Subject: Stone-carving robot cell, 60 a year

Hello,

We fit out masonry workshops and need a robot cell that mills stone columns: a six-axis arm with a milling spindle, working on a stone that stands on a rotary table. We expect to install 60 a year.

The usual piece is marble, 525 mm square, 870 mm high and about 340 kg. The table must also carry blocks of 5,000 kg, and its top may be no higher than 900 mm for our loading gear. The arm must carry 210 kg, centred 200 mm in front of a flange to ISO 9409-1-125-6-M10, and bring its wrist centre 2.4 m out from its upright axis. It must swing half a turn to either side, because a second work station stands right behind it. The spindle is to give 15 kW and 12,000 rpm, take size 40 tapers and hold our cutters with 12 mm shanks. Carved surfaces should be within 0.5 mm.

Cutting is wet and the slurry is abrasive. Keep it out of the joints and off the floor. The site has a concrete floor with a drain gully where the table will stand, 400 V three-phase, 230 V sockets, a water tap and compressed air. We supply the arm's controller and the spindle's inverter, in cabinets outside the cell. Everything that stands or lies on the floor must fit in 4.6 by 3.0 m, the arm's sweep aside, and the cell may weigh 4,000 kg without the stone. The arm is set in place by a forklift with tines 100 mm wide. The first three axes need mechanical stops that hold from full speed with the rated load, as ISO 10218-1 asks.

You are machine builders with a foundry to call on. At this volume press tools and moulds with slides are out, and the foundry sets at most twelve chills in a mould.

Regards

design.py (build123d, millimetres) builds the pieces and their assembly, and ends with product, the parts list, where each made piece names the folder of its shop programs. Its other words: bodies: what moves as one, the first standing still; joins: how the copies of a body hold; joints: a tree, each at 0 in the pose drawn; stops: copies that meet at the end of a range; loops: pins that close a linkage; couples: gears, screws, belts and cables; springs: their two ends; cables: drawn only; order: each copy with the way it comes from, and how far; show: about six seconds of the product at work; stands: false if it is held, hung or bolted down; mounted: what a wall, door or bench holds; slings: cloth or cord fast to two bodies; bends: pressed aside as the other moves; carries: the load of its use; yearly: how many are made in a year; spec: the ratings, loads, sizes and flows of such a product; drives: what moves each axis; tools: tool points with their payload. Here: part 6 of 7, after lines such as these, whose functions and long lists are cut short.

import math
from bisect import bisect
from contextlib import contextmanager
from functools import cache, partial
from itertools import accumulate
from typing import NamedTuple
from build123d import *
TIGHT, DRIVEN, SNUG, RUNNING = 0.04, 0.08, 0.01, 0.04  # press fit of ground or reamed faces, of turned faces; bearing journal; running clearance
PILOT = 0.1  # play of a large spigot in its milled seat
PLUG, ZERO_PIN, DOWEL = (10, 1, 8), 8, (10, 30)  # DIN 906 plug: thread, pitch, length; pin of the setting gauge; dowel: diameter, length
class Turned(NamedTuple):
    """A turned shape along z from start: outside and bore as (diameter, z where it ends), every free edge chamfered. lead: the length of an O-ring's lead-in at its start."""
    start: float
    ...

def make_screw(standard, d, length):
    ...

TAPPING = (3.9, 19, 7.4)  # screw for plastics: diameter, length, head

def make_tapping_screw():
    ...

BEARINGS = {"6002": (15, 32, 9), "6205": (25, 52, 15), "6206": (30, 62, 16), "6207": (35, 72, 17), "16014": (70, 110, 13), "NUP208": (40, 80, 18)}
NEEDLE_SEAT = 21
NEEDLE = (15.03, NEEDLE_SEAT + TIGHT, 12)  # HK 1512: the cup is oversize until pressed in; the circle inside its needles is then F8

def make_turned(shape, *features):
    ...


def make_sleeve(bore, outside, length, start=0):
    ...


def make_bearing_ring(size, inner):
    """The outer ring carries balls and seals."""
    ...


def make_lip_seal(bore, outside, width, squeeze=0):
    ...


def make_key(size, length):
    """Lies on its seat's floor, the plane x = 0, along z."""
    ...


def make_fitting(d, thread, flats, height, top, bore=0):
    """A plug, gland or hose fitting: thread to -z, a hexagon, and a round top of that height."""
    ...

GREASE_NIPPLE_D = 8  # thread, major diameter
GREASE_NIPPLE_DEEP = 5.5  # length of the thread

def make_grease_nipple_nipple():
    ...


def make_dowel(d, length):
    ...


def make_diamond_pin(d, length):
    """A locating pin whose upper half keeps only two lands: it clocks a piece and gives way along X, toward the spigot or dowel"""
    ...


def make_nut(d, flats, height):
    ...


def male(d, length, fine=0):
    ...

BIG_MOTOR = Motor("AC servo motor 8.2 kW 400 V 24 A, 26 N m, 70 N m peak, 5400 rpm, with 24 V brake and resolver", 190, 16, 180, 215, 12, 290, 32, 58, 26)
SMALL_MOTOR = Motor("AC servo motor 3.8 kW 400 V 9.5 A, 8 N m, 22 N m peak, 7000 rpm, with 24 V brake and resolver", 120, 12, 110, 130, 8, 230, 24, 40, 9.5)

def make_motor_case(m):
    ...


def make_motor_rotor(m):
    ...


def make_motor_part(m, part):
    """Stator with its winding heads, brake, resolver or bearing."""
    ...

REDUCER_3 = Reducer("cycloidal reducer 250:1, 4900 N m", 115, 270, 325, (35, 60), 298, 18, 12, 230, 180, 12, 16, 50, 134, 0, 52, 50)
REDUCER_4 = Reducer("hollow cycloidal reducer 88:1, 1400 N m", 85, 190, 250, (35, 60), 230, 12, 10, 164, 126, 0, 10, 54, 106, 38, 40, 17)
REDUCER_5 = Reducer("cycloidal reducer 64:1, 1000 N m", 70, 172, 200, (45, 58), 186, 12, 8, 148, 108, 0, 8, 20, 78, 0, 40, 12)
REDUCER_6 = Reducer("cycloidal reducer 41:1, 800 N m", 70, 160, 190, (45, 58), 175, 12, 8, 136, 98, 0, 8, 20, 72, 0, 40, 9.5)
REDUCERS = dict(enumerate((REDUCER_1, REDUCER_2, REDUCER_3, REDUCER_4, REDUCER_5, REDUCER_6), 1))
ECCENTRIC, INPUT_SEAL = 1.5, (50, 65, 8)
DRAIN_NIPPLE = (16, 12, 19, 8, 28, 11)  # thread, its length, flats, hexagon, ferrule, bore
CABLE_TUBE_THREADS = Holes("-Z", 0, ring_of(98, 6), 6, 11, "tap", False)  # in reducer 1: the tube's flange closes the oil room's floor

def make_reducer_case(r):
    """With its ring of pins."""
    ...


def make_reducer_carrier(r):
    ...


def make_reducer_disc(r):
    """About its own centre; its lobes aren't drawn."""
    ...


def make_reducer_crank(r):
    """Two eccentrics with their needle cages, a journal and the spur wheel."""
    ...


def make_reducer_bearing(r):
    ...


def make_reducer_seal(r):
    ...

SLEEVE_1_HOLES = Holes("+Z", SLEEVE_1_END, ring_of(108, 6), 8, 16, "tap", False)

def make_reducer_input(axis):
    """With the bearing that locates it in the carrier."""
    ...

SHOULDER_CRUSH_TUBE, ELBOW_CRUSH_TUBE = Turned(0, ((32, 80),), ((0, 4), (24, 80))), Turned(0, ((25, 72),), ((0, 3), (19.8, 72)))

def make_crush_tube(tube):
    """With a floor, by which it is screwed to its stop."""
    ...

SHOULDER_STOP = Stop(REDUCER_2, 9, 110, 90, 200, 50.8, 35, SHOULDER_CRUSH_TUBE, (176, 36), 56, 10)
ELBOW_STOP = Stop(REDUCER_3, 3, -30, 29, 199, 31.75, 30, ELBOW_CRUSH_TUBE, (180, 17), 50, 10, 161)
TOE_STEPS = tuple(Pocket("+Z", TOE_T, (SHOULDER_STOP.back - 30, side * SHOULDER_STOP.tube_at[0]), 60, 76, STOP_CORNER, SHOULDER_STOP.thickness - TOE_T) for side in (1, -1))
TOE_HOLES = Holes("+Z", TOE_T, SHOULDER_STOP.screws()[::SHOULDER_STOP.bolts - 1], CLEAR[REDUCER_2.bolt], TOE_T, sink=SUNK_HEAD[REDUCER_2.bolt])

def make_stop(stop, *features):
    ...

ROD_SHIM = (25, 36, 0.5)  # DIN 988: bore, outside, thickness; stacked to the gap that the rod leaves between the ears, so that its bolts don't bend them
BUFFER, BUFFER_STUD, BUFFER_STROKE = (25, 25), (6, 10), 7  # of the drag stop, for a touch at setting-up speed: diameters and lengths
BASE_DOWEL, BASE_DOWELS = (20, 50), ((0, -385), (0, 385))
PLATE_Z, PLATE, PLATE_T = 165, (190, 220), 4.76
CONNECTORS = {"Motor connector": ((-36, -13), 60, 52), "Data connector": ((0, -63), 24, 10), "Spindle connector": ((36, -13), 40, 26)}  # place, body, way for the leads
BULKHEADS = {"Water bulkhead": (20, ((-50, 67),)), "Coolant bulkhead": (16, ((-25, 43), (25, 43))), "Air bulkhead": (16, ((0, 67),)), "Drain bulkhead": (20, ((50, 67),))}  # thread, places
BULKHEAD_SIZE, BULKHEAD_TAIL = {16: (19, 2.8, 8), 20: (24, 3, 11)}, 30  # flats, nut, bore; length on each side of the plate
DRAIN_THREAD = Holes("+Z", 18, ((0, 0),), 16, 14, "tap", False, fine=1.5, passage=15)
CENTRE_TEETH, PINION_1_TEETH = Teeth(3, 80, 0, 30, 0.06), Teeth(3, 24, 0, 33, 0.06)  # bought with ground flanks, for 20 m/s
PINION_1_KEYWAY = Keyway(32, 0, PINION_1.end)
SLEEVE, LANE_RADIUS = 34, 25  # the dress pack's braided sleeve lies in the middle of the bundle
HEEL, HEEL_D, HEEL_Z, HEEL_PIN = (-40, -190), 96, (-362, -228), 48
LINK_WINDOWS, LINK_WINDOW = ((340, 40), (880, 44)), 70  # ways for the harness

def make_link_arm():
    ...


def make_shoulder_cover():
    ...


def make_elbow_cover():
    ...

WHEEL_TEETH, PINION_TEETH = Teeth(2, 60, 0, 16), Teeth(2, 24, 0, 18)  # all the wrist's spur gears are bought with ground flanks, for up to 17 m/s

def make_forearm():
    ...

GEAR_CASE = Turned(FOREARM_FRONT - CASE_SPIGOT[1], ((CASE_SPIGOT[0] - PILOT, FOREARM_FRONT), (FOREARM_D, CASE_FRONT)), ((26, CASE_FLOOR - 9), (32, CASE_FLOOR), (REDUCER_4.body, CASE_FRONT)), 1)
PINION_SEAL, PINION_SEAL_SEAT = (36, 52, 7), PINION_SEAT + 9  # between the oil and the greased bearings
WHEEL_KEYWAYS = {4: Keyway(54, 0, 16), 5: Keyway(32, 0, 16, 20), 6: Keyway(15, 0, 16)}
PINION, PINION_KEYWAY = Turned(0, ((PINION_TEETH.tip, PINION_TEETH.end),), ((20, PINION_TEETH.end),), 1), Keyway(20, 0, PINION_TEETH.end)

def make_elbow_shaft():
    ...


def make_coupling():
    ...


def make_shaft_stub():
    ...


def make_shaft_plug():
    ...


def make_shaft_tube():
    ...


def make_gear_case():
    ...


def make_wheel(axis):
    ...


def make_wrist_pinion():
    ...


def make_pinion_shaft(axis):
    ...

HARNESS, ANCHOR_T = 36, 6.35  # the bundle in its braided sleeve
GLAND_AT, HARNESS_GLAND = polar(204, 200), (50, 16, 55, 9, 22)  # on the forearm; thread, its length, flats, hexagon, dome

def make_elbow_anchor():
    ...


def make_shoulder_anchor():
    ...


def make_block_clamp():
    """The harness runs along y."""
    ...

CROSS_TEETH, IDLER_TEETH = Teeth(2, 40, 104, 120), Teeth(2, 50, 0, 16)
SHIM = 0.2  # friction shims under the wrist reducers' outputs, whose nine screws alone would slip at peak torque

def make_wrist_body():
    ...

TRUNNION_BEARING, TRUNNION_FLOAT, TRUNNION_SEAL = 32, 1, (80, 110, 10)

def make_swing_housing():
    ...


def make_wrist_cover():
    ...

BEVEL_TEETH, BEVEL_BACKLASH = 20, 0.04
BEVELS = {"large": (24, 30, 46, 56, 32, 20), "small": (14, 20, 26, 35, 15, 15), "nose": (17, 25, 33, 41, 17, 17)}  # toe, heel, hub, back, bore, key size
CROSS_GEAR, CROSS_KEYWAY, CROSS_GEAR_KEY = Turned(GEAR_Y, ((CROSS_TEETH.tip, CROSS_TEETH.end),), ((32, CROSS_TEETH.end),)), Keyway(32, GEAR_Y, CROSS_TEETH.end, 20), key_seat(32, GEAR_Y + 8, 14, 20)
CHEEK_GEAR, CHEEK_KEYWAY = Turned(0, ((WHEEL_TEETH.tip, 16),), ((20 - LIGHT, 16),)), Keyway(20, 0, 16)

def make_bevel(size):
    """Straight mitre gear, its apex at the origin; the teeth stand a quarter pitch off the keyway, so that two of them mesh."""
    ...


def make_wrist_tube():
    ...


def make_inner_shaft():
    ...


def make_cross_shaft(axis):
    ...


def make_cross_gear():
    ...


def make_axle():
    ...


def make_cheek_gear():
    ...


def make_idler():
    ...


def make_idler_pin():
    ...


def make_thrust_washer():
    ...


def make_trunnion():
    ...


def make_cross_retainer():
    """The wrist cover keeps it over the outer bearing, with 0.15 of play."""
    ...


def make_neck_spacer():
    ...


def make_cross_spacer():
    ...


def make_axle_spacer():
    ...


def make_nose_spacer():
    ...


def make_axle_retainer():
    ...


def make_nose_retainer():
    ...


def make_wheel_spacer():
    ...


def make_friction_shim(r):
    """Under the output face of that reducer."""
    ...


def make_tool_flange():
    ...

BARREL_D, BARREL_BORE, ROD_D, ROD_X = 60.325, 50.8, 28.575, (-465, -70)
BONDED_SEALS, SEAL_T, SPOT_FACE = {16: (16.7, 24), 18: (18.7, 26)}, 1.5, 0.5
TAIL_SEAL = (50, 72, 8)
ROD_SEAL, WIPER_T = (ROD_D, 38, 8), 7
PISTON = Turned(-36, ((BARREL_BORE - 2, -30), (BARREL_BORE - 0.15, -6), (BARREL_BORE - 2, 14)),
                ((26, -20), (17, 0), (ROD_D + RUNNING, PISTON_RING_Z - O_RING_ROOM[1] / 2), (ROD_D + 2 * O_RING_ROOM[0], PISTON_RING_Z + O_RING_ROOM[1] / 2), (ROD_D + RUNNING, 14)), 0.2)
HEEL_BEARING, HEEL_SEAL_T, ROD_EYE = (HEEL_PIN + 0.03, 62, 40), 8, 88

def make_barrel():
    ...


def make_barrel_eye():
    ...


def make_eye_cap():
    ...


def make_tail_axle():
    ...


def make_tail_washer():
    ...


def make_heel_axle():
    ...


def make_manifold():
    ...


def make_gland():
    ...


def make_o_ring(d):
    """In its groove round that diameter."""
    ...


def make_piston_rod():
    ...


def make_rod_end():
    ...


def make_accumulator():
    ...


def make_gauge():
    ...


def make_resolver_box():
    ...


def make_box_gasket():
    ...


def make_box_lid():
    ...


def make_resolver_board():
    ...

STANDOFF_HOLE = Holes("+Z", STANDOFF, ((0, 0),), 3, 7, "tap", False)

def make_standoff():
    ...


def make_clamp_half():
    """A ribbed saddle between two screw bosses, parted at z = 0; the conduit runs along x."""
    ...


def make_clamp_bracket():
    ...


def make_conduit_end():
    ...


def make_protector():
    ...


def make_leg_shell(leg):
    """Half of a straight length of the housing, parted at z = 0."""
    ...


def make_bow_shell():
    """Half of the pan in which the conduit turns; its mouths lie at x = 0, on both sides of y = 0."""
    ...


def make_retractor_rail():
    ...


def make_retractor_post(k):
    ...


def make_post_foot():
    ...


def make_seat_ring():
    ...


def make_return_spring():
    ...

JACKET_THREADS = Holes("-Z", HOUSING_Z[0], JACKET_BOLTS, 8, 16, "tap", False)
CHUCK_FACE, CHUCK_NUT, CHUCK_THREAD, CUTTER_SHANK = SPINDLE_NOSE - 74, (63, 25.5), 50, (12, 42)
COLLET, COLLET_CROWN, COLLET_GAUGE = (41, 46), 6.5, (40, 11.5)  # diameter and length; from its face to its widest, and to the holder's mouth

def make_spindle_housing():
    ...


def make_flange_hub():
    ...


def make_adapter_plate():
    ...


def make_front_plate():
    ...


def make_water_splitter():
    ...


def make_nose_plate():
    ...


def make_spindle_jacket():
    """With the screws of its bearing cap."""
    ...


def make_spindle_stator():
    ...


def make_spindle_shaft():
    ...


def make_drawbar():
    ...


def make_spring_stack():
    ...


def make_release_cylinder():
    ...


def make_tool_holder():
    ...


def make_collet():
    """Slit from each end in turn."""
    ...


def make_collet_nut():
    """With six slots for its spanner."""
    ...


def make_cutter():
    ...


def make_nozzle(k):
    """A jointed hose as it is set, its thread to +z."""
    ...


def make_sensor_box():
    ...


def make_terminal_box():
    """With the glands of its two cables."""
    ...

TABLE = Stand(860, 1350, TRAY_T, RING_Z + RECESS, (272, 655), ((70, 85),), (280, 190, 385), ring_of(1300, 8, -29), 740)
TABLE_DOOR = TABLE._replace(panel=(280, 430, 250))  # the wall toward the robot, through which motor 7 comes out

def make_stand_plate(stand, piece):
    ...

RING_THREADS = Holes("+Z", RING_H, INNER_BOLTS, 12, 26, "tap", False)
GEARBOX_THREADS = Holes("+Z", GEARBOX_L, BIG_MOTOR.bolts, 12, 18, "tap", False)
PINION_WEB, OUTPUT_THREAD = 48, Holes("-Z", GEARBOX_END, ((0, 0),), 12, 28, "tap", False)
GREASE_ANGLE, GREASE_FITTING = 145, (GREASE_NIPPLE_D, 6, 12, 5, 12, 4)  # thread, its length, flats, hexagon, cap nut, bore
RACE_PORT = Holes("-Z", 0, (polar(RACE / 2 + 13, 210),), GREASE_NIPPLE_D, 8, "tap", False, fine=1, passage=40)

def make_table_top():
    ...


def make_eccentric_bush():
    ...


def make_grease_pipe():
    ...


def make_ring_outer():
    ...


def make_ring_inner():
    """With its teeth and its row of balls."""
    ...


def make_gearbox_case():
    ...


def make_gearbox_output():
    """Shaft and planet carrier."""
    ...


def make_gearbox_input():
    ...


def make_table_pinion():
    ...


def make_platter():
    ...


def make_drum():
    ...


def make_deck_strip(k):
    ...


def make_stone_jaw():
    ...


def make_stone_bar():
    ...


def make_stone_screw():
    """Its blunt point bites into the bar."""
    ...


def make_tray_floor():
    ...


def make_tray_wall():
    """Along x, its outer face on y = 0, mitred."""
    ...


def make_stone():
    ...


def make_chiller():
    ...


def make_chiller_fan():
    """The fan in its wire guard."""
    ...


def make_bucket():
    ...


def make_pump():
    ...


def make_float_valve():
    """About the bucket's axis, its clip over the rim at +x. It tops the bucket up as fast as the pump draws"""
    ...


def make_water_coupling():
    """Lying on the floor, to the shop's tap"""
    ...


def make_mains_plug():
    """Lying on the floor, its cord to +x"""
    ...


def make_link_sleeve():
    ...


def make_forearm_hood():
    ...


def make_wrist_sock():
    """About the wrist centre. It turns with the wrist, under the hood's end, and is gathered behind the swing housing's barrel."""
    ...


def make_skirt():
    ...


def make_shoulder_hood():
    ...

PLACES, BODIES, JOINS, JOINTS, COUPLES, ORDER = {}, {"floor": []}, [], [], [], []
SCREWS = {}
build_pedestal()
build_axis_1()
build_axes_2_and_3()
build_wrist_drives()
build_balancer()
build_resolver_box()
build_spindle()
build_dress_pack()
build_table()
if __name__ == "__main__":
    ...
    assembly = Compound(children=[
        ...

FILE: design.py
        *[at * make_lip_seal(*INPUT_SEAL, 0.8) for at in PLACES["Reducer 2 input seal"]],  # Reducer 2 input seal
        *[at * make_link_arm() for at in PLACES["Link arm"]],  # Link arm
        *[at * make_sleeve(HARNESS, LINK_WINDOW + 0.6, 30) for at in PLACES["Cable bush"]],  # Cable bush
        *[at * make_forearm() for at in PLACES["Forearm"]],  # Forearm
        *[at * make_reducer_case(REDUCER_3) for at in PLACES["Reducer 3 case"]],  # Reducer 3 case
        *[at * make_reducer_carrier(REDUCER_3) for at in PLACES["Reducer 3 carrier"]],  # Reducer 3 carrier
        *[at * make_reducer_input(3) for at in PLACES["Reducer 3 input"]],  # Reducer 3 input
        *[at * make_reducer_seal(REDUCER_3) for at in PLACES["Reducer 3 seal"]],  # Reducer 3 seal
        *[at * make_reducer_bearing(REDUCER_3) for at in PLACES["Reducer 3 bearing"]],  # Reducer 3 bearing
        *[at * make_reducer_disc(REDUCER_3) for at in PLACES["Reducer 3 disc"]],  # Reducer 3 disc
        *[at * make_reducer_crank(REDUCER_3) for at in PLACES["Reducer 3 crank"]],  # Reducer 3 crank
        *[at * make_lip_seal(*INPUT_SEAL, 0.8) for at in PLACES["Reducer 3 input seal"]],  # Reducer 3 input seal
        *[at * make_screw("ISO4762", 12, 45) for at in PLACES["Screw M12x45"]],  # Screw M12x45
        *[at * make_shoulder_anchor() for at in PLACES["Shoulder anchor"]],  # Shoulder anchor
        *[at * make_stop(SHOULDER_STOP, *TOE_STEPS, TOE_HOLES) for at in PLACES["Shoulder stop"]],  # Shoulder stop
        *[at * make_crush_tube(SHOULDER_CRUSH_TUBE) for at in PLACES["Shoulder crush tube"]],  # Shoulder crush tube
        *[at * make_screw("ISO4762", 12, 55) for at in PLACES["Screw M12x55"]],  # Screw M12x55
        *[at * make_block_clamp() for at in PLACES["Block clamp"]],  # Block clamp
        *[at * make_screw("ISO4762", 6, 65) for at in PLACES["Screw M6x65"]],  # Screw M6x65
        *[at * make_elbow_anchor() for at in PLACES["Elbow anchor"]],  # Elbow anchor
        *[at * make_stop(ELBOW_STOP) for at in PLACES["Elbow stop"]],  # Elbow stop
        *[at * make_crush_tube(ELBOW_CRUSH_TUBE) for at in PLACES["Elbow crush tube"]],  # Elbow crush tube
        *[at * make_fitting(*HARNESS_GLAND, HARNESS) for at in PLACES["Harness gland"]],  # Harness gland
        *[at * make_nut(HARNESS_GLAND[0], 60, 6) for at in PLACES["Harness gland nut"]],  # Harness gland nut
        *[at * make_elbow_shaft() for at in PLACES["Elbow shaft"]],  # Elbow shaft
        *[at * make_key(32, 40) for at in PLACES["Key 10x8x40"]],  # Key 10x8x40
        *[at * make_shoulder_cover() for at in PLACES["Shoulder cover"]],  # Shoulder cover
        *[at * make_screw("ISO7380", 6, 16) for at in PLACES["Button screw M6x16"]],  # Button screw M6x16
        *[at * make_elbow_cover() for at in PLACES["Elbow cover"]],  # Elbow cover
        *[at * make_gear_case() for at in PLACES["Gear case"]],  # Gear case
        *[at * make_turned(Turned(0, ((GEAR_CASE.bore[0][0], 6.5),))) for at in PLACES["Sealing cap"]],  # Sealing cap
        *[at * make_lip_seal(*PINION_SEAL, 0.5) for at in PLACES["Pinion seal"]],  # Pinion seal
        *[at * make_pinion_shaft(4) for at in PLACES["Pinion shaft 4"]],  # Pinion shaft 4
        *[at * make_wrist_pinion() for at in PLACES["Wrist pinion"]],  # Wrist pinion
        *[at * make_bearing_ring("6206", True) for at in PLACES["Bearing 6206 inner ring"]],  # Bearing 6206 inner ring
        *[at * make_bearing_ring("6206", False) for at in PLACES["Bearing 6206 outer ring"]],  # Bearing 6206 outer ring
        *[at * make_shaft_tube() for at in PLACES["Shaft tube"]],  # Shaft tube
        *[at * make_shaft_plug() for at in PLACES["Shaft plug"]],  # Shaft plug
        *[at * make_shaft_stub() for at in PLACES["Shaft stub"]],  # Shaft stub
        *[at * make_pinion_shaft(5) for at in PLACES["Pinion shaft 5"]],  # Pinion shaft 5
        *[at * make_pinion_shaft(6) for at in PLACES["Pinion shaft 6"]],  # Pinion shaft 6
        *[at * make_screw("ISO4762", 10, 140) for at in PLACES["Screw M10x140"]],  # Screw M10x140
        *[at * make_wrist_body() for at in PLACES["Wrist body"]],  # Wrist body
        *[at * make_wrist_tube() for at in PLACES["Wrist tube"]],  # Wrist tube
        *[at * make_sleeve(*NEEDLE) for at in PLACES["Needle bearing"]],  # Needle bearing
        *[at * make_bearing_ring("6207", True) for at in PLACES["Bearing 6207 inner ring"]],  # Bearing 6207 inner ring
        *[at * make_bearing_ring("6207", False) for at in PLACES["Bearing 6207 outer ring"]],  # Bearing 6207 outer ring
        *[at * make_key(20, 14) for at in PLACES["Key 6x6x14"]],  # Key 6x6x14
        *[at * make_bevel("large") for at in PLACES["Large bevel"]],  # Large bevel
        *[at * make_inner_shaft() for at in PLACES["Inner shaft"]],  # Inner shaft
        *[at * make_key(15, 16) for at in PLACES["Key 5x5x16"]],  # Key 5x5x16
        *[at * make_bevel("small") for at in PLACES["Small bevel"]],  # Small bevel
        *[at * make_neck_spacer() for at in PLACES["Neck spacer"]],  # Neck spacer
        *[at * make_swing_housing() for at in PLACES["Swing housing"]],  # Swing housing
        *[at * make_reducer_case(REDUCER_6) for at in PLACES["Reducer 6 case"]],  # Reducer 6 case
        *[at * make_reducer_carrier(REDUCER_6) for at in PLACES["Reducer 6 carrier"]],  # Reducer 6 carrier
        *[at * make_reducer_input(6) for at in PLACES["Reducer 6 input"]],  # Reducer 6 input
        *[at * make_reducer_seal(REDUCER_6) for at in PLACES["Reducer 6 seal"]],  # Reducer 6 seal
        *[at * make_reducer_bearing(REDUCER_6) for at in PLACES["Reducer 6 bearing"]],  # Reducer 6 bearing
        *[at * make_reducer_disc(REDUCER_6) for at in PLACES["Reducer 6 disc"]],  # Reducer 6 disc
        *[at * make_reducer_crank(REDUCER_6) for at in PLACES["Reducer 6 crank"]],  # Reducer 6 crank
        *[at * make_friction_shim(REDUCER_5) for at in PLACES["Friction shim 5"]],  # Friction shim 5
        *[at * make_friction_shim(REDUCER_6) for at in PLACES["Friction shim 6"]],  # Friction shim 6
        *[at * make_tool_flange() for at in PLACES["Tool flange"]],  # Tool flange
        *[at * make_screw("ISO4762", 8, 75) for at in PLACES["Screw M8x75"]],  # Screw M8x75
        *[at * make_nose_retainer() for at in PLACES["Nose retainer"]],  # Nose retainer
        *[at * make_nose_spacer() for at in PLACES["Nose spacer"]],  # Nose spacer
        *[at * make_bevel("nose") for at in PLACES["Nose bevel"]],  # Nose bevel
        *[at * make_bearing_ring("6205", True) for at in PLACES["Bearing 6205 inner ring"]],  # Bearing 6205 inner ring
        *[at * make_bearing_ring("6205", False) for at in PLACES["Bearing 6205 outer ring"]],  # Bearing 6205 outer ring
        *[at * make_screw("ISO4762", 8, 25) for at in PLACES["Screw M8x25"]],  # Screw M8x25
        *[at * make_reducer_case(REDUCER_5) for at in PLACES["Reducer 5 case"]],  # Reducer 5 case
        *[at * make_reducer_carrier(REDUCER_5) for at in PLACES["Reducer 5 carrier"]],  # Reducer 5 carrier
        *[at * make_reducer_input(5) for at in PLACES["Reducer 5 input"]],  # Reducer 5 input
        *[at * make_reducer_seal(REDUCER_5) for at in PLACES["Reducer 5 seal"]],  # Reducer 5 seal
        *[at * make_reducer_bearing(REDUCER_5) for at in PLACES["Reducer 5 bearing"]],  # Reducer 5 bearing
        *[at * make_reducer_disc(REDUCER_5) for at in PLACES["Reducer 5 disc"]],  # Reducer 5 disc
        *[at * make_reducer_crank(REDUCER_5) for at in PLACES["Reducer 5 crank"]],  # Reducer 5 crank
        *[at * make_screw("ISO4762", 8, 70) for at in PLACES["Screw M8x70"]],  # Screw M8x70
        *[at * make_cheek_gear() for at in PLACES["Cheek gear"]],  # Cheek gear
        *[at * make_trunnion() for at in PLACES["Trunnion"]],  # Trunnion
        *[at * make_bearing_ring("16014", True) for at in PLACES["Bearing 16014 inner ring"]],  # Bearing 16014 inner ring
        *[at * make_bearing_ring("16014", False) for at in PLACES["Bearing 16014 outer ring"]],  # Bearing 16014 outer ring
        *[at * make_lip_seal(*TRUNNION_SEAL, 0.6) for at in PLACES["Trunnion seal"]],  # Trunnion seal
        *[at * make_axle() for at in PLACES["Axle"]],  # Axle
        *[at * make_axle_spacer() for at in PLACES["Axle spacer"]],  # Axle spacer
        *[at * make_key(17, 20) for at in PLACES["Key 5x5x20"]],  # Key 5x5x20
        *[at * make_axle_retainer() for at in PLACES["Axle retainer"]],  # Axle retainer
        *[at * make_screw("ISO4762", 6, 12) for at in PLACES["Screw M6x12"]],  # Screw M6x12
        *[at * make_cross_shaft(5) for at in PLACES["Cross shaft 5"]],  # Cross shaft 5
        *[at * make_cross_gear() for at in PLACES["Cross gear"]],  # Cross gear
        *[at * make_cross_retainer() for at in PLACES["Cross retainer"]],  # Cross retainer
        *[at * make_thrust_washer() for at in PLACES["Thrust washer"]],  # Thrust washer
        *[at * make_idler() for at in PLACES["Idler"]],  # Idler
        *[at * make_idler_pin() for at in PLACES["Idler pin"]],  # Idler pin
        *[at * make_wrist_cover() for at in PLACES["Wrist cover"]],  # Wrist cover
        *[at * make_cross_shaft(6) for at in PLACES["Cross shaft 6"]],  # Cross shaft 6
        *[at * make_cross_spacer() for at in PLACES["Cross spacer"]],  # Cross spacer
        *[at * make_friction_shim(REDUCER_4) for at in PLACES["Friction shim 4"]],  # Friction shim 4
        *[at * make_reducer_case(REDUCER_4) for at in PLACES["Reducer 4 case"]],  # Reducer 4 case
        *[at * make_reducer_carrier(REDUCER_4) for at in PLACES["Reducer 4 carrier"]],  # Reducer 4 carrier
        *[at * make_reducer_input(4) for at in PLACES["Reducer 4 input"]],  # Reducer 4 input
        *[at * make_reducer_seal(REDUCER_4) for at in PLACES["Reducer 4 seal"]],  # Reducer 4 seal
        *[at * make_reducer_bearing(REDUCER_4) for at in PLACES["Reducer 4 bearing"]],  # Reducer 4 bearing
        *[at * make_reducer_disc(REDUCER_4) for at in PLACES["Reducer 4 disc"]],  # Reducer 4 disc
        *[at * make_reducer_crank(REDUCER_4) for at in PLACES["Reducer 4 crank"]],  # Reducer 4 crank
        *[at * make_screw("ISO4762", 10, 90) for at in PLACES["Screw M10x90"]],  # Screw M10x90
        *[at * make_wheel(4) for at in PLACES["Wheel 4"]],  # Wheel 4
        *[at * make_wheel(5) for at in PLACES["Wheel 5"]],  # Wheel 5
        *[at * make_key(15, 14) for at in PLACES["Key 5x5x14"]],  # Key 5x5x14
        *[at * make_wheel(6) for at in PLACES["Wheel 6"]],  # Wheel 6
        *[at * make_wheel_spacer() for at in PLACES["Wheel spacer"]],  # Wheel spacer
        *[at * make_bearing_ring("6002", True) for at in PLACES["Bearing 6002 inner ring"]],  # Bearing 6002 inner ring
        *[at * make_bearing_ring("6002", False) for at in PLACES["Bearing 6002 outer ring"]],  # Bearing 6002 outer ring
        *[at * make_screw("ISO4762", 10, 50) for at in PLACES["Screw M10x50"]],  # Screw M10x50
        *[at * make_motor_case(SMALL_MOTOR) for at in PLACES["Wrist motor case"]],  # Wrist motor case
        *[at * make_motor_part(SMALL_MOTOR, "bearing") for at in PLACES["Wrist motor bearing"]],  # Wrist motor bearing
        *[at * make_motor_part(SMALL_MOTOR, "stator") for at in PLACES["Wrist motor stator"]],  # Wrist motor stator
        *[at * make_motor_part(SMALL_MOTOR, "brake") for at in PLACES["Wrist motor brake"]],  # Wrist motor brake
        *[at * make_motor_part(SMALL_MOTOR, "rear bearing") for at in PLACES["Wrist motor rear bearing"]],  # Wrist motor rear bearing
        *[at * make_motor_part(SMALL_MOTOR, "resolver") for at in PLACES["Wrist motor resolver"]],  # Wrist motor resolver
        *[at * make_motor_rotor(SMALL_MOTOR) for at in PLACES["Wrist motor rotor"]],  # Wrist motor rotor
        *[at * make_coupling() for at in PLACES["Coupling"]],  # Coupling
        *[at * make_tail_axle() for at in PLACES["Tail axle"]],  # Tail axle
        *[at * make_barrel_eye() for at in PLACES["Barrel eye"]],  # Barrel eye
        *[at * make_barrel() for at in PLACES["Barrel"]],  # Barrel
        *[at * make_manifold() for at in PLACES["Manifold"]],  # Manifold
        *[at * make_piston_rod() for at in PLACES["Piston rod"]],  # Piston rod
        *[at * make_turned(PISTON) for at in PLACES["Piston"]],  # Piston
        *[at * make_o_ring(ROD_D) for at in PLACES["Piston ring"]],  # Piston ring
        *[at * make_screw("ISO4762", 16, 45) for at in PLACES["Screw M16x45"]],  # Screw M16x45
        *[at * make_o_ring(BARREL_BORE) for at in PLACES["Gland ring"]],  # Gland ring
        *[at * make_gland() for at in PLACES["Gland"]],  # Gland
        *[at * make_lip_seal(*ROD_SEAL, 0.7) for at in PLACES["Rod seal"]],  # Rod seal
        *[at * make_lip_seal(*ROD_SEAL[:2], WIPER_T, 0.6) for at in PLACES["Rod wiper"]],  # Rod wiper
        *[at * make_screw("ISO4762", 10, 30) for at in PLACES["Screw M10x30"]],  # Screw M10x30
        *[at * make_rod_end() for at in PLACES["Rod end"]],  # Rod end
        *[at * make_sleeve(HEEL_BEARING[0], HEEL_BEARING[1] + TIGHT, HEEL_BEARING[2], -HEEL_BEARING[2] / 2) for at in PLACES["Heel bearing"]],  # Heel bearing
        *[at * make_lip_seal(HEEL_PIN, HEEL_BEARING[1], HEEL_SEAL_T, 0.5) for at in PLACES["Heel seal"]],  # Heel seal
        *[at * make_sleeve(*BONDED_SEALS[16], SEAL_T) for at in PLACES["Bonded seal M16"]],  # Bonded seal M16
        *[at * make_sleeve(*BONDED_SEALS[18], SEAL_T) for at in PLACES["Bonded seal M18"]],  # Bonded seal M18
        *[at * make_accumulator() for at in PLACES["Accumulator"]],  # Accumulator
        *[at * make_gauge() for at in PLACES["Pressure gauge"]],  # Pressure gauge
        *[at * make_fitting(16, 12, 24, 8, 2) for at in PLACES["Filler plug"]],  # Filler plug
        *[at * make_fitting(16, 12, 24, 8, 24) for at in PLACES["Test coupling"]],  # Test coupling
        *[at * make_fitting(16, 12, 24, 10, 10) for at in PLACES["Bursting disc"]],  # Bursting disc
        *[at * make_fitting(PLUG[0], 4, 19, 8, 26) for at in PLACES["Breather"]],  # Breather
        *[at * make_bearing_ring("NUP208", True) for at in PLACES["Bearing NUP208 inner ring"]],  # Bearing NUP208 inner ring
        *[at * make_bearing_ring("NUP208", False) for at in PLACES["Bearing NUP208 outer ring"]],  # Bearing NUP208 outer ring
        *[at * make_lip_seal(*TAIL_SEAL, 0.6) for at in PLACES["Tail seal"]],  # Tail seal
        *[at * make_tail_washer() for at in PLACES["Tail washer"]],  # Tail washer
        *[at * make_screw("ISO4762", 16, 150) for at in PLACES["Screw M16x150"]],  # Screw M16x150
        *[at * make_eye_cap() for at in PLACES["Eye cap"]],  # Eye cap
        *[at * make_grease_nipple_nipple() for at in PLACES["Grease nipple"]],  # Grease nipple
        *[at * make_screw("ISO7380", 6, 8) for at in PLACES["Button screw M6x8"]],  # Button screw M6x8
        *[at * make_heel_axle() for at in PLACES["Heel axle"]],  # Heel axle
        *[at * make_resolver_box() for at in PLACES["Resolver box"]],  # Resolver box
        *[at * make_screw("ISO4762", 6, 16) for at in PLACES["Screw M6x16"]],  # Screw M6x16
        *[at * make_standoff() for at in PLACES["Standoff"]],  # Standoff
        *[at * make_resolver_board() for at in PLACES["Resolver board"]],  # Resolver board
        *[at * make_screw("ISO4762", 3, 8) for at in PLACES["Screw M3x8"]],  # Screw M3x8
        *[at * make_fitting(12, 6, 15, 4, 16, 7) for at in PLACES["Cable gland"]],  # Cable gland
        *[at * make_box_gasket() for at in PLACES["Box gasket"]],  # Box gasket
        *[at * make_box_lid() for at in PLACES["Box lid"]],  # Box lid
        *[at * make_screw("ISO4762", 4, 12) for at in PLACES["Screw M4x12"]],  # Screw M4x12
        *[at * make_dowel(*DOWEL) for at in PLACES["Dowel"]],  # Dowel
        *[at * make_diamond_pin(*DOWEL) for at in PLACES["Diamond pin"]],  # Diamond pin
        *[at * make_flange_hub() for at in PLACES["Flange hub"]],  # Flange hub
        *[at * make_adapter_plate() for at in PLACES["Adapter plate"]],  # Adapter plate
        *[at * make_screw("ISO4762", 10, 70) for at in PLACES["Screw M10x70"]],  # Screw M10x70
        *[at * make_spindle_housing() for at in PLACES["Spindle housing"]],  # Spindle housing
        *[at * make_nose_plate() for at in PLACES["Nose plate"]],  # Nose plate
        *[at * make_spindle_jacket() for at in PLACES["Spindle jacket"]],  # Spindle jacket
        *[at * make_spindle_stator() for at in PLACES["Spindle stator"]],  # Spindle stator
        *[at * make_release_cylinder() for at in PLACES["Release cylinder"]],  # Release cylinder
        *[at * make_sleeve(65.1, 100, 18) for at in PLACES["Spindle bearing"]],  # Spindle bearing
        *[at * make_spindle_shaft() for at in PLACES["Spindle shaft"]],  # Spindle shaft
        *[at * make_drawbar() for at in PLACES["Drawbar"]],  # Drawbar
        *[at * make_spring_stack() for at in PLACES["Spring stack"]],  # Spring stack
        *[at * make_screw("ISO4762", 8, 45) for at in PLACES["Screw M8x45"]],  # Screw M8x45
        *[at * make_front_plate() for at in PLACES["Front plate"]],  # Front plate
        *[at * make_water_splitter() for at in PLACES["Water splitter"]],  # Water splitter
        *[at * make_screw("ISO4762", 6, 35) for at in PLACES["Screw M6x35"]],  # Screw M6x35
        *[at * make_screw("ISO4762", 10, 20) for at in PLACES["Screw M10x20"]],  # Screw M10x20
        *[at * make_sensor_box() for at in PLACES["Sensor box"]],  # Sensor box
        *[at * make_screw("ISO4762", 6, 60) for at in PLACES["Screw M6x60"]],  # Screw M6x60
        *[at * make_terminal_box() for at in PLACES["Terminal box"]],  # Terminal box
        *[at * make_screw("ISO4762", 6, 70) for at in PLACES["Screw M6x70"]],  # Screw M6x70
        *[at * make_screw("ISO4762", 10, 35) for at in PLACES["Screw M10x35"]],  # Screw M10x35
        *[at * make_nozzle(0) for at in PLACES["Nozzle 1"]],  # Nozzle 1
        *[at * make_nozzle(1) for at in PLACES["Nozzle 2"]],  # Nozzle 2
        *[at * make_nozzle(2) for at in PLACES["Nozzle 3"]],  # Nozzle 3
        *[at * make_fitting(12, 10, 17, 7, 16, 8) for at in PLACES["Hose fitting"]],  # Hose fitting
        *[at * make_tool_holder() for at in PLACES["Tool holder"]],  # Tool holder
        *[at * make_collet() for at in PLACES["Collet"]],  # Collet
        *[at * make_cutter() for at in PLACES["Cutter"]],  # Cutter
        *[at * make_collet_nut() for at in PLACES["Collet nut"]],  # Collet nut
        *[at * make_clamp_bracket() for at in PLACES["Clamp bracket"]],  # Clamp bracket
        *[at * make_screw("ISO4762", 10, 25) for at in PLACES["Screw M10x25"]],  # Screw M10x25

        *[at * make_retractor_rail() for at in PLACES["Retractor rail"]],  # Retractor rail
        *[at * make_retractor_post(0) for at in PLACES["Rear post"]],  # Rear post
        *[at * make_post_foot() for at in PLACES["Post foot"]],  # Post foot
        *[at * make_retractor_post(1) for at in PLACES["Front post"]],  # Front post
        *[at * make_skirt() for at in PLACES["Suit skirt"]],  # Suit skirt
        *[at * make_shoulder_hood() for at in PLACES["Suit shoulder hood"]],  # Suit shoulder hood
        *[at * make_link_sleeve() for at in PLACES["Suit sleeve"]],  # Suit sleeve
        *[at * make_forearm_hood() for at in PLACES["Suit hood"]],  # Suit hood
        *[at * make_wrist_sock() for at in PLACES["Suit sock"]],  # Suit sock
        *[at * make_clamp_half() for at in PLACES["Clamp half"]],  # Clamp half
        *[at * make_screw("ISO4762", 8, 110) for at in PLACES["Screw M8x110"]],  # Screw M8x110
        *[at * make_conduit_end() for at in PLACES["Conduit end"]],  # Conduit end
        *[at * make_tapping_screw() for at in PLACES["Tapping screw"]],  # Tapping screw
        *[at * make_leg_shell("front") for at in PLACES["Front shell"]],  # Front shell
        *[at * make_leg_shell("rear") for at in PLACES["Rear shell"]],  # Rear shell
        *[at * make_leg_shell("inlet") for at in PLACES["Inlet shell"]],  # Inlet shell
        *[at * make_bow_shell() for at in PLACES["Bow shell"]],  # Bow shell
        *[at * make_seat_ring() for at in PLACES["Seat ring"]],  # Seat ring
        *[at * make_return_spring() for at in PLACES["Return spring"]],  # Return spring
        *[at * make_screw("ISO4762", 6, 110) for at in PLACES["Screw M6x110"]],  # Screw M6x110
        *[at * make_nut(6, 10, 5.2) for at in PLACES["Nut M6"]],  # Nut M6
        *[at * make_protector() for at in PLACES["Protector"]],  # Protector
        *[at * make_tray_floor() for at in PLACES["Tray floor"]],  # Tray floor
        *[at * make_tray_wall() for at in PLACES["Tray wall"]],  # Tray wall
        *[at * make_stand_plate(TABLE, "slotted foot") for at in PLACES["Table foot"]],  # Table foot
        *[at * make_stand_plate(TABLE, "window wall") for at in PLACES["Table window wall"]],  # Table window wall
        *[at * make_stand_plate(TABLE, "wall") for at in PLACES["Table wall"]],  # Table wall
        *[at * make_stand_plate(TABLE_DOOR, "door wall") for at in PLACES["Table door wall"]],  # Table door wall
        *[at * make_stand_plate(TABLE, "gusset") for at in PLACES["Table gusset"]],  # Table gusset
        *[at * make_table_top() for at in PLACES["Table top"]],  # Table top
        *[at * make_fitting(*GREASE_FITTING) for at in PLACES["Grease fitting"]],  # Grease fitting
        *[at * make_grease_pipe() for at in PLACES["Grease pipe"]],  # Grease pipe
        *[at * make_eccentric_bush() for at in PLACES["Eccentric bush"]],  # Eccentric bush
        *[at * make_sleeve(8.4, 24, 2) for at in PLACES["Wide washer"]],  # Wide washer
        *[at * make_stand_plate(TABLE, "panel") for at in PLACES["Table cover"]],  # Table cover
        *[at * make_stand_plate(TABLE_DOOR, "socket panel") for at in PLACES["Table socket cover"]],  # Table socket cover
        *[at * make_gearbox_case() for at in PLACES["Gearbox case"]],  # Gearbox case
        *[at * make_gearbox_output() for at in PLACES["Gearbox output"]],  # Gearbox output
        *[at * make_gearbox_input() for at in PLACES["Gearbox input"]],  # Gearbox input
        *[at * make_table_pinion() for at in PLACES["Table pinion"]],  # Table pinion
        *[at * make_ring_outer() for at in PLACES["Slewing ring outer"]],  # Slewing ring outer
        *[at * make_ring_inner() for at in PLACES["Slewing ring inner"]],  # Slewing ring inner
        *[at * make_screw("ISO4762", 12, 85) for at in PLACES["Screw M12x85"]],  # Screw M12x85
        *[at * make_platter() for at in PLACES["Platter"]],  # Platter
        *[at * make_drum() for at in PLACES["Drum"]],  # Drum
        *[at * make_screw("ISO10642", 12, 60) for at in PLACES["Sunk screw M12x60"]],  # Sunk screw M12x60
        *[at * make_deck_strip(0) for at in PLACES["Deck strip 1"]],  # Deck strip 1
        *[at * make_deck_strip(1) for at in PLACES["Deck strip 2"]],  # Deck strip 2
        *[at * make_deck_strip(2) for at in PLACES["Deck strip 3"]],  # Deck strip 3
        *[at * make_deck_strip(3) for at in PLACES["Deck strip 4"]],  # Deck strip 4
        *[at * make_screw("ISO10642", 8, 30) for at in PLACES["Sunk screw M8x30"]],  # Sunk screw M8x30
        *[at * make_stone() for at in PLACES["Stone"]],  # Stone
        *[at * make_stone_bar() for at in PLACES["Stone bar"]],  # Stone bar
        *[at * make_stone_jaw() for at in PLACES["Stone jaw"]],  # Stone jaw
        *[at * make_stone_screw() for at in PLACES["Stone screw"]],  # Stone screw
        *[at * make_bucket() for at in PLACES["Bucket"]],  # Bucket
        *[at * make_pump() for at in PLACES["Pump"]],  # Pump
        *[at * make_float_valve() for at in PLACES["Float valve"]],  # Float valve
        *[at * make_water_coupling() for at in PLACES["Water coupling"]],  # Water coupling
        *[at * make_chiller() for at in PLACES["Chiller"]],  # Chiller
        *[at * make_chiller_fan() for at in PLACES["Chiller fan"]],  # Chiller fan
        *[at * make_mains_plug() for at in PLACES["Mains plug"]],  # Mains plug
    ])

# ---------------------------------------------------------------- the product

ORANGE, BLACK, SILVER = "#f4501c paint", "#1b1b1d paint", "#8e9094 plastic"
S235, GEAR_STEEL, SHAFT_STEEL, IRON, ALUMINIUM, CAST_ALUMINIUM = "mild steel S235", "case-hardening steel 16MnCr5", "alloy steel 42CrMo4", "ductile iron", "aluminium 6061-T6", "aluminium A356"
MADE = {
    (S235, ORANGE): ("Pedestal foot", "Pedestal wall", "Pedestal window wall", "Pedestal gusset", "Pedestal top", "Table foot", "Table wall", "Table window wall", "Table door wall", "Table gusset", "Table top", "Shoulder cover", "Elbow cover", "Cable stay"),
    (S235, BLACK): ("Fork slot", "Connector plate", "Clamp bracket", "Retractor rail", "Rear post", "Front post", "Post foot", "Shoulder anchor", "Elbow anchor", "Stone jaw"),
    ("structural steel S355", BLACK): ("Barrel", "Barrel eye", "Manifold"),
    (S235, "#2b6f9e paint"): ("Platter",),
    (S235, "#8d8f90 paint"): ("Drum",),
    (S235, "blackened steel"): ("Cable tube", "Tail washer"),
    ("stainless steel 304", "stainless steel"): ("Pedestal cover", "Table cover", "Table socket cover"),
    (IRON, BLACK): ("Base",),
    (IRON, ORANGE): ("Column", "Link arm", "Wrist body", "Swing housing"),
    (CAST_ALUMINIUM, ORANGE): ("Forearm", "Wrist cover"),
    (ALUMINIUM, ORANGE): ("Gear case",),
    (ALUMINIUM, BLACK): ("Resolver box", "Eye cap"),
    ("aluminium 5052-H32", BLACK): ("Box lid",),
    (ALUMINIUM, "aluminium"): ("Flange hub", "Adapter plate", "Spindle housing", "Front plate", "Nose plate", "Stone bar"),
    ("aluminium 5052-H32", "aluminium"): ("Tray floor",),
    ("aluminium 6063-T6", "aluminium"): ("Tray wall",),
    (GEAR_STEEL, "steel"): ("Pinion shaft 4", "Pinion shaft 5", "Pinion shaft 6", "Idler pin", "Inner shaft", "Table pinion", "Heel axle"),
    (SHAFT_STEEL, "steel"): ("Elbow shaft", "Coupling", "Wrist tube", "Cross shaft 5", "Cross shaft 6", "Axle", "Trunnion", "Tool flange", "Tail axle"),
    ("structural steel S355", "steel"): ("Shaft tube", "Shaft plug", "Shaft stub", "Cross retainer", "Neck spacer", "Axle retainer", "Nose retainer", "Wheel spacer", "Cross spacer", "Axle spacer", "Nose spacer", "Pinion cap"),
    ("structural steel S355", "blackened steel"): ("Eccentric bush", "Grease pipe"),
    ("steel C45", "chrome"): ("Piston rod",),
    (IRON, "blackened steel"): ("Gland",),
    ("phosphor bronze", "bronze"): ("Thrust washer",),
    ("PA6-GF30", "#1b1b1d plastic"): ("Clamp half",),
    ("ASA", "#a9afb8 plastic"): ("Front shell", "Rear shell", "Inlet shell", "Bow shell"),
    ("PA12", "#1b1b1d plastic"): ("Seat ring", "Protector", "Conduit end"),
    ("spring steel", "steel"): ("Return spring",),
    ("plywood", "#d99a58 paint"): ("Deck strip 1", "Deck strip 2", "Deck strip 3", "Deck strip 4"),
    ("FR4", "green plastic"): ("Resolver board",),
    ("structural steel S355", "zinc steel"): ("Shoulder stop", "Column crush tube", "Shoulder crush tube", "Elbow crush tube"),
    (SHAFT_STEEL, "zinc steel"): ("Elbow stop", "Drag stop", "Stop lug", "Lug rod"),
    ("steel DC01", BLACK): ("Drag stop cover",),
}
SPINDLE = "liquid-cooled motor spindle 15 kW 400 V 32 A, 24 N m, 12000 rpm, taper 40, with tool release, switches and thermistor"
GEARBOX = "planetary gearbox 100:1, 1000 N m, 3 arc minutes of play"
SLEWING_RING = "slewing ring bearing 820, four-point contact, preloaded, ground inner teeth module 6, sealed"
CHILLER_NAME = "water chiller 230 V 1.1 kW with fan"
SUIT = "robot suit of coated fabric"


def bought(name, finish, kg=None, material="steel", **more):
    return {"bought": name, "finish": finish, "material": material, **({"grams": round(1000 * kg, 1)} if kg else {}), **more}


def motor_pieces(kind, m):
    shares = {"case": 0.3, "rotor": 0.21, "stator": 0.35, "brake": 0.09, "resolver": 0.02, "bearing": 0.015, "rear bearing": 0.015}
    pieces = {f"{kind} {part}": bought(m.name, {"case": BLACK, "stator": "copper"}.get(part, "steel"), share * m.kg) for part, share in shares.items()}
    pieces[f"{kind} rotor"]["threads"] = m.end_thread.threads()
    return pieces


def reducer_pieces(axis, r):
    shares = {"case": 0.36, "carrier": 0.34, "input": 0.029, "seal": 0.001, "bearing": 0.035, "disc": 0.064, "crank": 0.024}
    pieces = {f"Reducer {axis} {part}": bought(r.name, {"case": BLACK if axis == 1 else ORANGE, "seal": "black rubber"}.get(part, "steel"), share * r.kg) for part, share in shares.items()}
    del pieces[f"Reducer {axis} input"]["grams"]
    if r.out_bolts:
        pieces[f"Reducer {axis} carrier"]["threads"] = r.out_threads.threads() + r.ports.threads()
    if r.closed:
        pieces[f"Reducer {axis} input seal"] = bought(r.name, "black rubber", material="rubber FKM")
    if axis == 1:
        pieces["Reducer 1 carrier"]["threads"] += CABLE_TUBE_THREADS.threads()
        pieces["Reducer 1 input"]["threads"] = SLEEVE_1_HOLES.threads()
    return pieces


def connector_pieces(name, rating):
    d = CONNECTORS[name][1]
    thread = lambda outside, to: [{"male": outside, "d": d, "pitch": 1.5, "from": [0, 0, PLATE_T * outside], "to": [0, 0, to]}]
    return {name: bought(f"circular panel connector M{d}, {rating}", "zinc steel", d ** 2 / 12000, "zinc", threads=thread(True, -18)), f"{name} nut": bought(f"lock nut M{d}x1.5", "zinc steel", threads=thread(False, -6))}


def bulkhead_pieces(name, hoses, ports=()):
    d = BULKHEADS[name][0]
    return {name: bought(f"bulkhead union M{d}x1.5 with cap nuts, 10 bar, for {hoses}", "nickel", material="brass", threads=[*male(d, PLATE_T + BULKHEAD_TAIL, 1.5), *ports]),
            f"Bulkhead nut M{d}": bought(f"brass lock nut M{d}x1.5", "nickel", material="brass", threads=[{**male(d, -BULKHEAD_SIZE[d][1], 1.5)[0], "male": False}])}


def chuck_thread(outside, start, end):
    return [{"male": outside, "d": CHUCK_THREAD, "pitch": 1.5, "from": [0, 0, CHUCK_FACE + end], "to": [0, 0, CHUCK_FACE + start]}]


def ground_gear(teeth, bore):
    return bought(f"spur gear, module {teeth.module:g}, {teeth.count} teeth, case-hardened to 60 HRC, flanks and bore ground to quality 5, {bore}", "steel", material=GEAR_STEEL)


PIECES = {
    **{name: {"folder": name.lower().replace(" ", "_"), "material": material, "finish": finish} for (material, finish), names in MADE.items() for name in names},
    **{name: {"bought": standard} for name, standard in SCREWS.items()},
    "Low screw M16x30": bought("low head socket screw DIN 7984 M16x30, class 10.9", "blackened steel", threads=male(16, 30)),
    "Tapping screw": {"bought": "TAPPING {}x{}".format(*TAPPING)},
    **{f"Bearing {size} {ring} ring": {"bought": f"BEARING {size}"} if size in ("6002", "6205") else bought({"NUP208": "cylindrical roller bearing {}", "16014": "deep groove ball bearing {}"}.get(size, "deep groove ball bearing {}-2RS").format(size) + ", {} x {} x {}".format(*BEARINGS[size]), "steel") for size in BEARINGS for ring in ("inner", "outer")},
    **{name: bought(f"round-ended key {name[4:]}, DIN 6885", "steel") for name in PLACES if name.startswith("Key ")},
    **motor_pieces("Big motor", BIG_MOTOR), **motor_pieces("Wrist motor", SMALL_MOTOR),
    **{name: piece for axis, r in REDUCERS.items() for name, piece in reducer_pieces(axis, r).items()},
    **connector_pieces("Motor connector", "36 poles 600 V 40 A, 80 A peak"), **connector_pieces("Data connector", "17 poles 24 V 3 A"), **connector_pieces("Spindle connector", "4 poles 600 V 50 A, 12 signal poles"),
    **bulkhead_pieces("Water bulkhead", "hoses of 20 and 10"), **bulkhead_pieces("Coolant bulkhead", "hoses of 14 and 10"), **bulkhead_pieces("Air bulkhead", "hoses of 10"),
    **bulkhead_pieces("Drain bulkhead", "a hose of 18, port M16x1.5", DRAIN_THREAD.threads()),
    "Drain nipple": bought("hose nipple M16x1.5 with captive seal and ferrule, for an oil hose of 18", "zinc steel", threads=male(*DRAIN_NIPPLE[:2], 1.5)),
    "Drain plug": bought("magnetic drain plug DIN910 M16x1.5", "zinc steel", threads=male(16, 12, 1.5)),
    "Washer M24": {"bought": "ISO7089 M24"},
    "Rod shim": bought("shim rings DIN 988 {} x {}, in steps of 0.1, {} as drawn".format(*ROD_SHIM), "steel"),
    "Wide washer": bought("large washer ISO 7093 M8, 8.4 x 24 x 2", "zinc steel"),
    **{name: {"bought": "ISO2338 {}x{}".format(*size)} for name, size in (("Dowel", DOWEL), ("Base dowel", BASE_DOWEL))},
    **{name: bought(f"diamond locating pin {d} m6 x {length}, head {d - PILOT:g}, hardened", "steel") for name, (d, length) in (("Diamond pin", DOWEL), ("Base diamond pin", BASE_DOWEL))},
    "Anchor": bought("resin anchor M24 with washer and nut", "zinc steel"),
    "Cable tube seal": bought("radial lip seal 80/100/10, NBR", "black rubber", material="rubber NBR"),
    "Tail seal": bought("radial lip seal 50/72/8, NBR", "black rubber", material="rubber NBR"),
    "Pinion seal": bought("radial lip seal 36/52/7, FKM, 15 m/s, 0.5 bar", "black rubber", material="rubber FKM"),
    "Trunnion seal": bought("radial lip seal 80/110/10 with dust lip, NBR, 0.5 bar", "black rubber", material="rubber NBR"),
    "Cable bush": bought("split rubber cable bush 70 x 36 x 30 with strain relief", "black rubber", material="rubber EPDM"),
    "Harness grommet": bought(f"slit multi-hole cable grommet 91 x 20 with strain relief, 60 Shore A, for a hole of 88 and cables of {SLEEVE}, 3 x 14, 3 x 11 and 6", "black rubber", material="rubber EPDM"),
    "Stop buffer": bought("stop buffer 25 x 25 with stud M6x10, polyurethane 90 Shore A on steel, 20 J at 7 mm", "black rubber", material="TPU", threads=male(*BUFFER_STUD)),
    "Block clamp": bought("cable clamp DIN 3015 group 5, bore 36, with rubber insert and cover plate", "#1b1b1d plastic", material="PA6"),
    "Harness gland": bought("split cable gland M50x1.5 with strain relief, 30 to 38 mm", "#1b1b1d plastic", material="PA6", threads=male(*HARNESS_GLAND[:2], 1.5)),
    "Harness gland nut": bought("split lock nut M50x1.5", "#1b1b1d plastic", material="PA6", threads=[{**male(HARNESS_GLAND[0], -6, 1.5)[0], "male": False}]),
    "Sealing cap": bought("sealing cap 26 x 6.5, NBR on steel", "black rubber", material="rubber NBR"),
    "Box gasket": bought("self-adhesive EPDM foam gasket tape, 3 thick", "black rubber", material="foam"),
    **{f"Friction shim {axis}": bought(f"diamond-coated friction shim {REDUCERS[axis].carrier - 3} x {SHIM}, friction 0.5", "steel") for axis in (4, 5, 6)},
    "Earth nut": {"bought": "ISO4032 M8"},
    "Nut M6": {"bought": "ISO4032 M6"},
    "Mains plug": bought("earthed mains plug 230 V with 10 A fuse and 30 mA residual current breaker, IP44", "#1b1b1d plastic", 0.2, "ABS"),
    "Needle bearing": bought("drawn cup needle bearing HK1512, 15 x 21 x 12", "steel", 0.011),
    **{f"{size.capitalize()} bevel": bought(f"mitre gear, module {2 * heel / BEVEL_TEETH:g}, {BEVEL_TEETH} teeth, case-hardened and ground, sold in matched pairs", "steel") for size, (_, heel, *_) in BEVELS.items()},
    "Centre gear": ground_gear(CENTRE_TEETH, "for the input flange of a hollow cycloidal unit"),
    "Idler": ground_gear(IDLER_TEETH, f"bore {NEEDLE_SEAT} N6"),
    **{name: ground_gear(teeth, f"bore {way.d} with keyway") for name, teeth, way in (
        ("Pinion 1", PINION_1_TEETH, PINION_1_KEYWAY), ("Wrist pinion", PINION_TEETH, PINION_KEYWAY), ("Cross gear", CROSS_TEETH, CROSS_KEYWAY), ("Cheek gear", WHEEL_TEETH, CHEEK_KEYWAY),
        *((f"Wheel {axis}", WHEEL_TEETH, way) for axis, way in WHEEL_KEYWAYS.items()))},
    "Piston": bought("hydraulic piston 50.8 with seal, guide rings and socket for the rod, 400 bar", "steel"),
    "Piston ring": bought("O-ring 28 x 3, NBR 90", "black rubber", material="rubber NBR"),
    "Rod seal": bought("hydraulic rod seal 28.6 x 38 x 8, polyurethane u-cup, 400 bar", "black rubber", material="TPU"),
    "Rod wiper": bought("rod wiper 28.6 x 38 x 7, polyurethane lip in a steel case", "black rubber", material="TPU"),
    "Gland ring": bought("O-ring 50 x 3, NBR 90", "black rubber", material="rubber NBR"),
    "Rod end": bought("hydraulic rod end M20, male, bore 62 for a bearing, 72 kN", "blackened steel", threads=male(20, 30)),
    "Heel bearing": bought("needle roller bearing RNA6908, 48 x 62 x 40, two rows, 67 kN dynamic, 125 kN static", "steel", 0.26),
    "Heel seal": bought("radial lip seal 48/62/8, NBR", "black rubber", material="rubber NBR"),
    "Accumulator": bought("diaphragm accumulator 0.95 l, 330 bar, M18x1.5, gas side filled with nitrogen to 155 bar", BLACK, 4.4, threads=male(18, 13, 1.5)),
    "Pressure gauge": bought("pressure gauge 63, 0 to 400 bar, M16x1.5 at the back", "stainless steel", 0.2, threads=male(16, 12, 1.5)),
    "Filler plug": bought("screw plug DIN910 M16x1.5, steel", "zinc steel", threads=male(16, 12, 1.5)),
    "Test coupling": bought("test coupling M16x1.5 with check valve and cap, 630 bar, couples under pressure", "#c8a848 paint", threads=male(16, 12, 1.5)),
    "Bursting disc": bought("bursting disc plug M16x1.5, 330 bar", "zinc steel", threads=male(16, 12, 1.5)),
    **{f"Bonded seal M{d}": bought(f"bonded seal M{d}, {bore} x {outside} x {SEAL_T}, nitrile, 400 bar", "zinc steel") for d, (bore, outside) in BONDED_SEALS.items()},
    "Breather": bought("breather M10x1 with sintered filter", "brass", material="brass", threads=male(PLUG[0], 4, PLUG[1])),
    "Grease nipple": bought("grease nipple M8x1, DIN 71412 A, straight", "zinc steel", 0.0044, "zinc steel", threads=male(GREASE_NIPPLE_D, GREASE_NIPPLE_DEEP, 1)),
    "Grease fitting": bought("compression fitting M8x1 for a grease line of 6, 250 bar", "zinc steel", threads=male(*GREASE_FITTING[:2], 1)),
    "Grease plug": bought("pipe plug DIN906 M10x1, hexagon socket", "zinc steel", threads=male(PLUG[0], PLUG[2], PLUG[1])),
    "Standoff": bought("brass board spacer M3, 25 long, with stud", "brass", material="brass", threads=male(3, 6) + STANDOFF_HOLE.threads()),
    "Cable gland": bought("brass cable gland M12x1.5, 3 to 7 mm, IP68", "nickel", material="brass", threads=male(12, 6, 1.5)),
    "Spindle jacket": bought(SPINDLE, "steel", 14, threads=JACKET_THREADS.threads()),
    **{name: bought(SPINDLE, finish, kg) for name, finish, kg in (("Spindle stator", "copper", 12), ("Spindle shaft", "steel", 11), ("Spindle bearing", "steel", 0.42), ("Drawbar", "steel", 0.8), ("Spring stack", "blackened steel", 1.3), ("Release cylinder", "aluminium", 7))},
    "Tool holder": bought("collet chuck BT40 ER40 with pull stud, balanced for 15000 rpm", "steel", threads=chuck_thread(True, COLLET_GAUGE[1], CHUCK_NUT[1] + 6)),
    "Collet": bought("sealed spring collet ER40, DIN 6499, for a shank of 12", "steel"),
    "Collet nut": bought("collet nut ER40, M50x1.5", "steel", threads=chuck_thread(False, COLLET_CROWN, CHUCK_NUT[1])),
    "Cutter": bought("sintered diamond taper cutter, plain ground shank of 12", "#8a3a28 paint"),
    **{f"Nozzle {k + 1}": bought(f"jointed coolant hose 1/4 with round nozzle, M12x1.5, {length} long", "#1c2a78 plastic", material="acetal (POM)", threads=male(12, -10, 1.5)) for k, length in enumerate((250, 400, 250))},
    "Hose fitting": bought("push-in fitting M12x1.5, 10 mm tube, straight, 10 bar", "nickel", material="brass", threads=male(12, 10, 1.5)),
    "Water splitter": bought("distributor block with push-in ports, one inlet and three outlets, 10 mm tube, 10 bar", "aluminium", material="aluminium"),
    "Sensor box": bought("tool switch and vibration monitor 24 V, IP67", "#d8d8d4 plastic", 0.35, "ABS"),
    "Terminal box": bought("terminal box IP67, 4 x 50 A and 12 signal terminals", "aluminium", 0.9, "aluminium"),
    "Gearbox case": bought(GEARBOX, BLACK, 17, threads=GEARBOX_THREADS.threads()),
    "Gearbox output": bought(GEARBOX, "steel", 14, threads=OUTPUT_THREAD.threads()),
    "Gearbox input": bought(GEARBOX, "steel", 1.5),
    "Slewing ring outer": bought(SLEWING_RING, "steel", threads=RACE_PORT.threads()),
    "Slewing ring inner": bought(SLEWING_RING, "steel", threads=RING_THREADS.threads()),
    "Chiller": bought(CHILLER_NAME, "#eceef0 paint", 38),
    "Chiller fan": bought(CHILLER_NAME, BLACK, 2.5),
    "Bucket": bought("bucket 20 l", "#d8202c plastic", material="PP"),
    "Pump": bought("submersible slurry pump 230 V 370 W with level switch against running dry", "#1b8fa3 paint", 7),
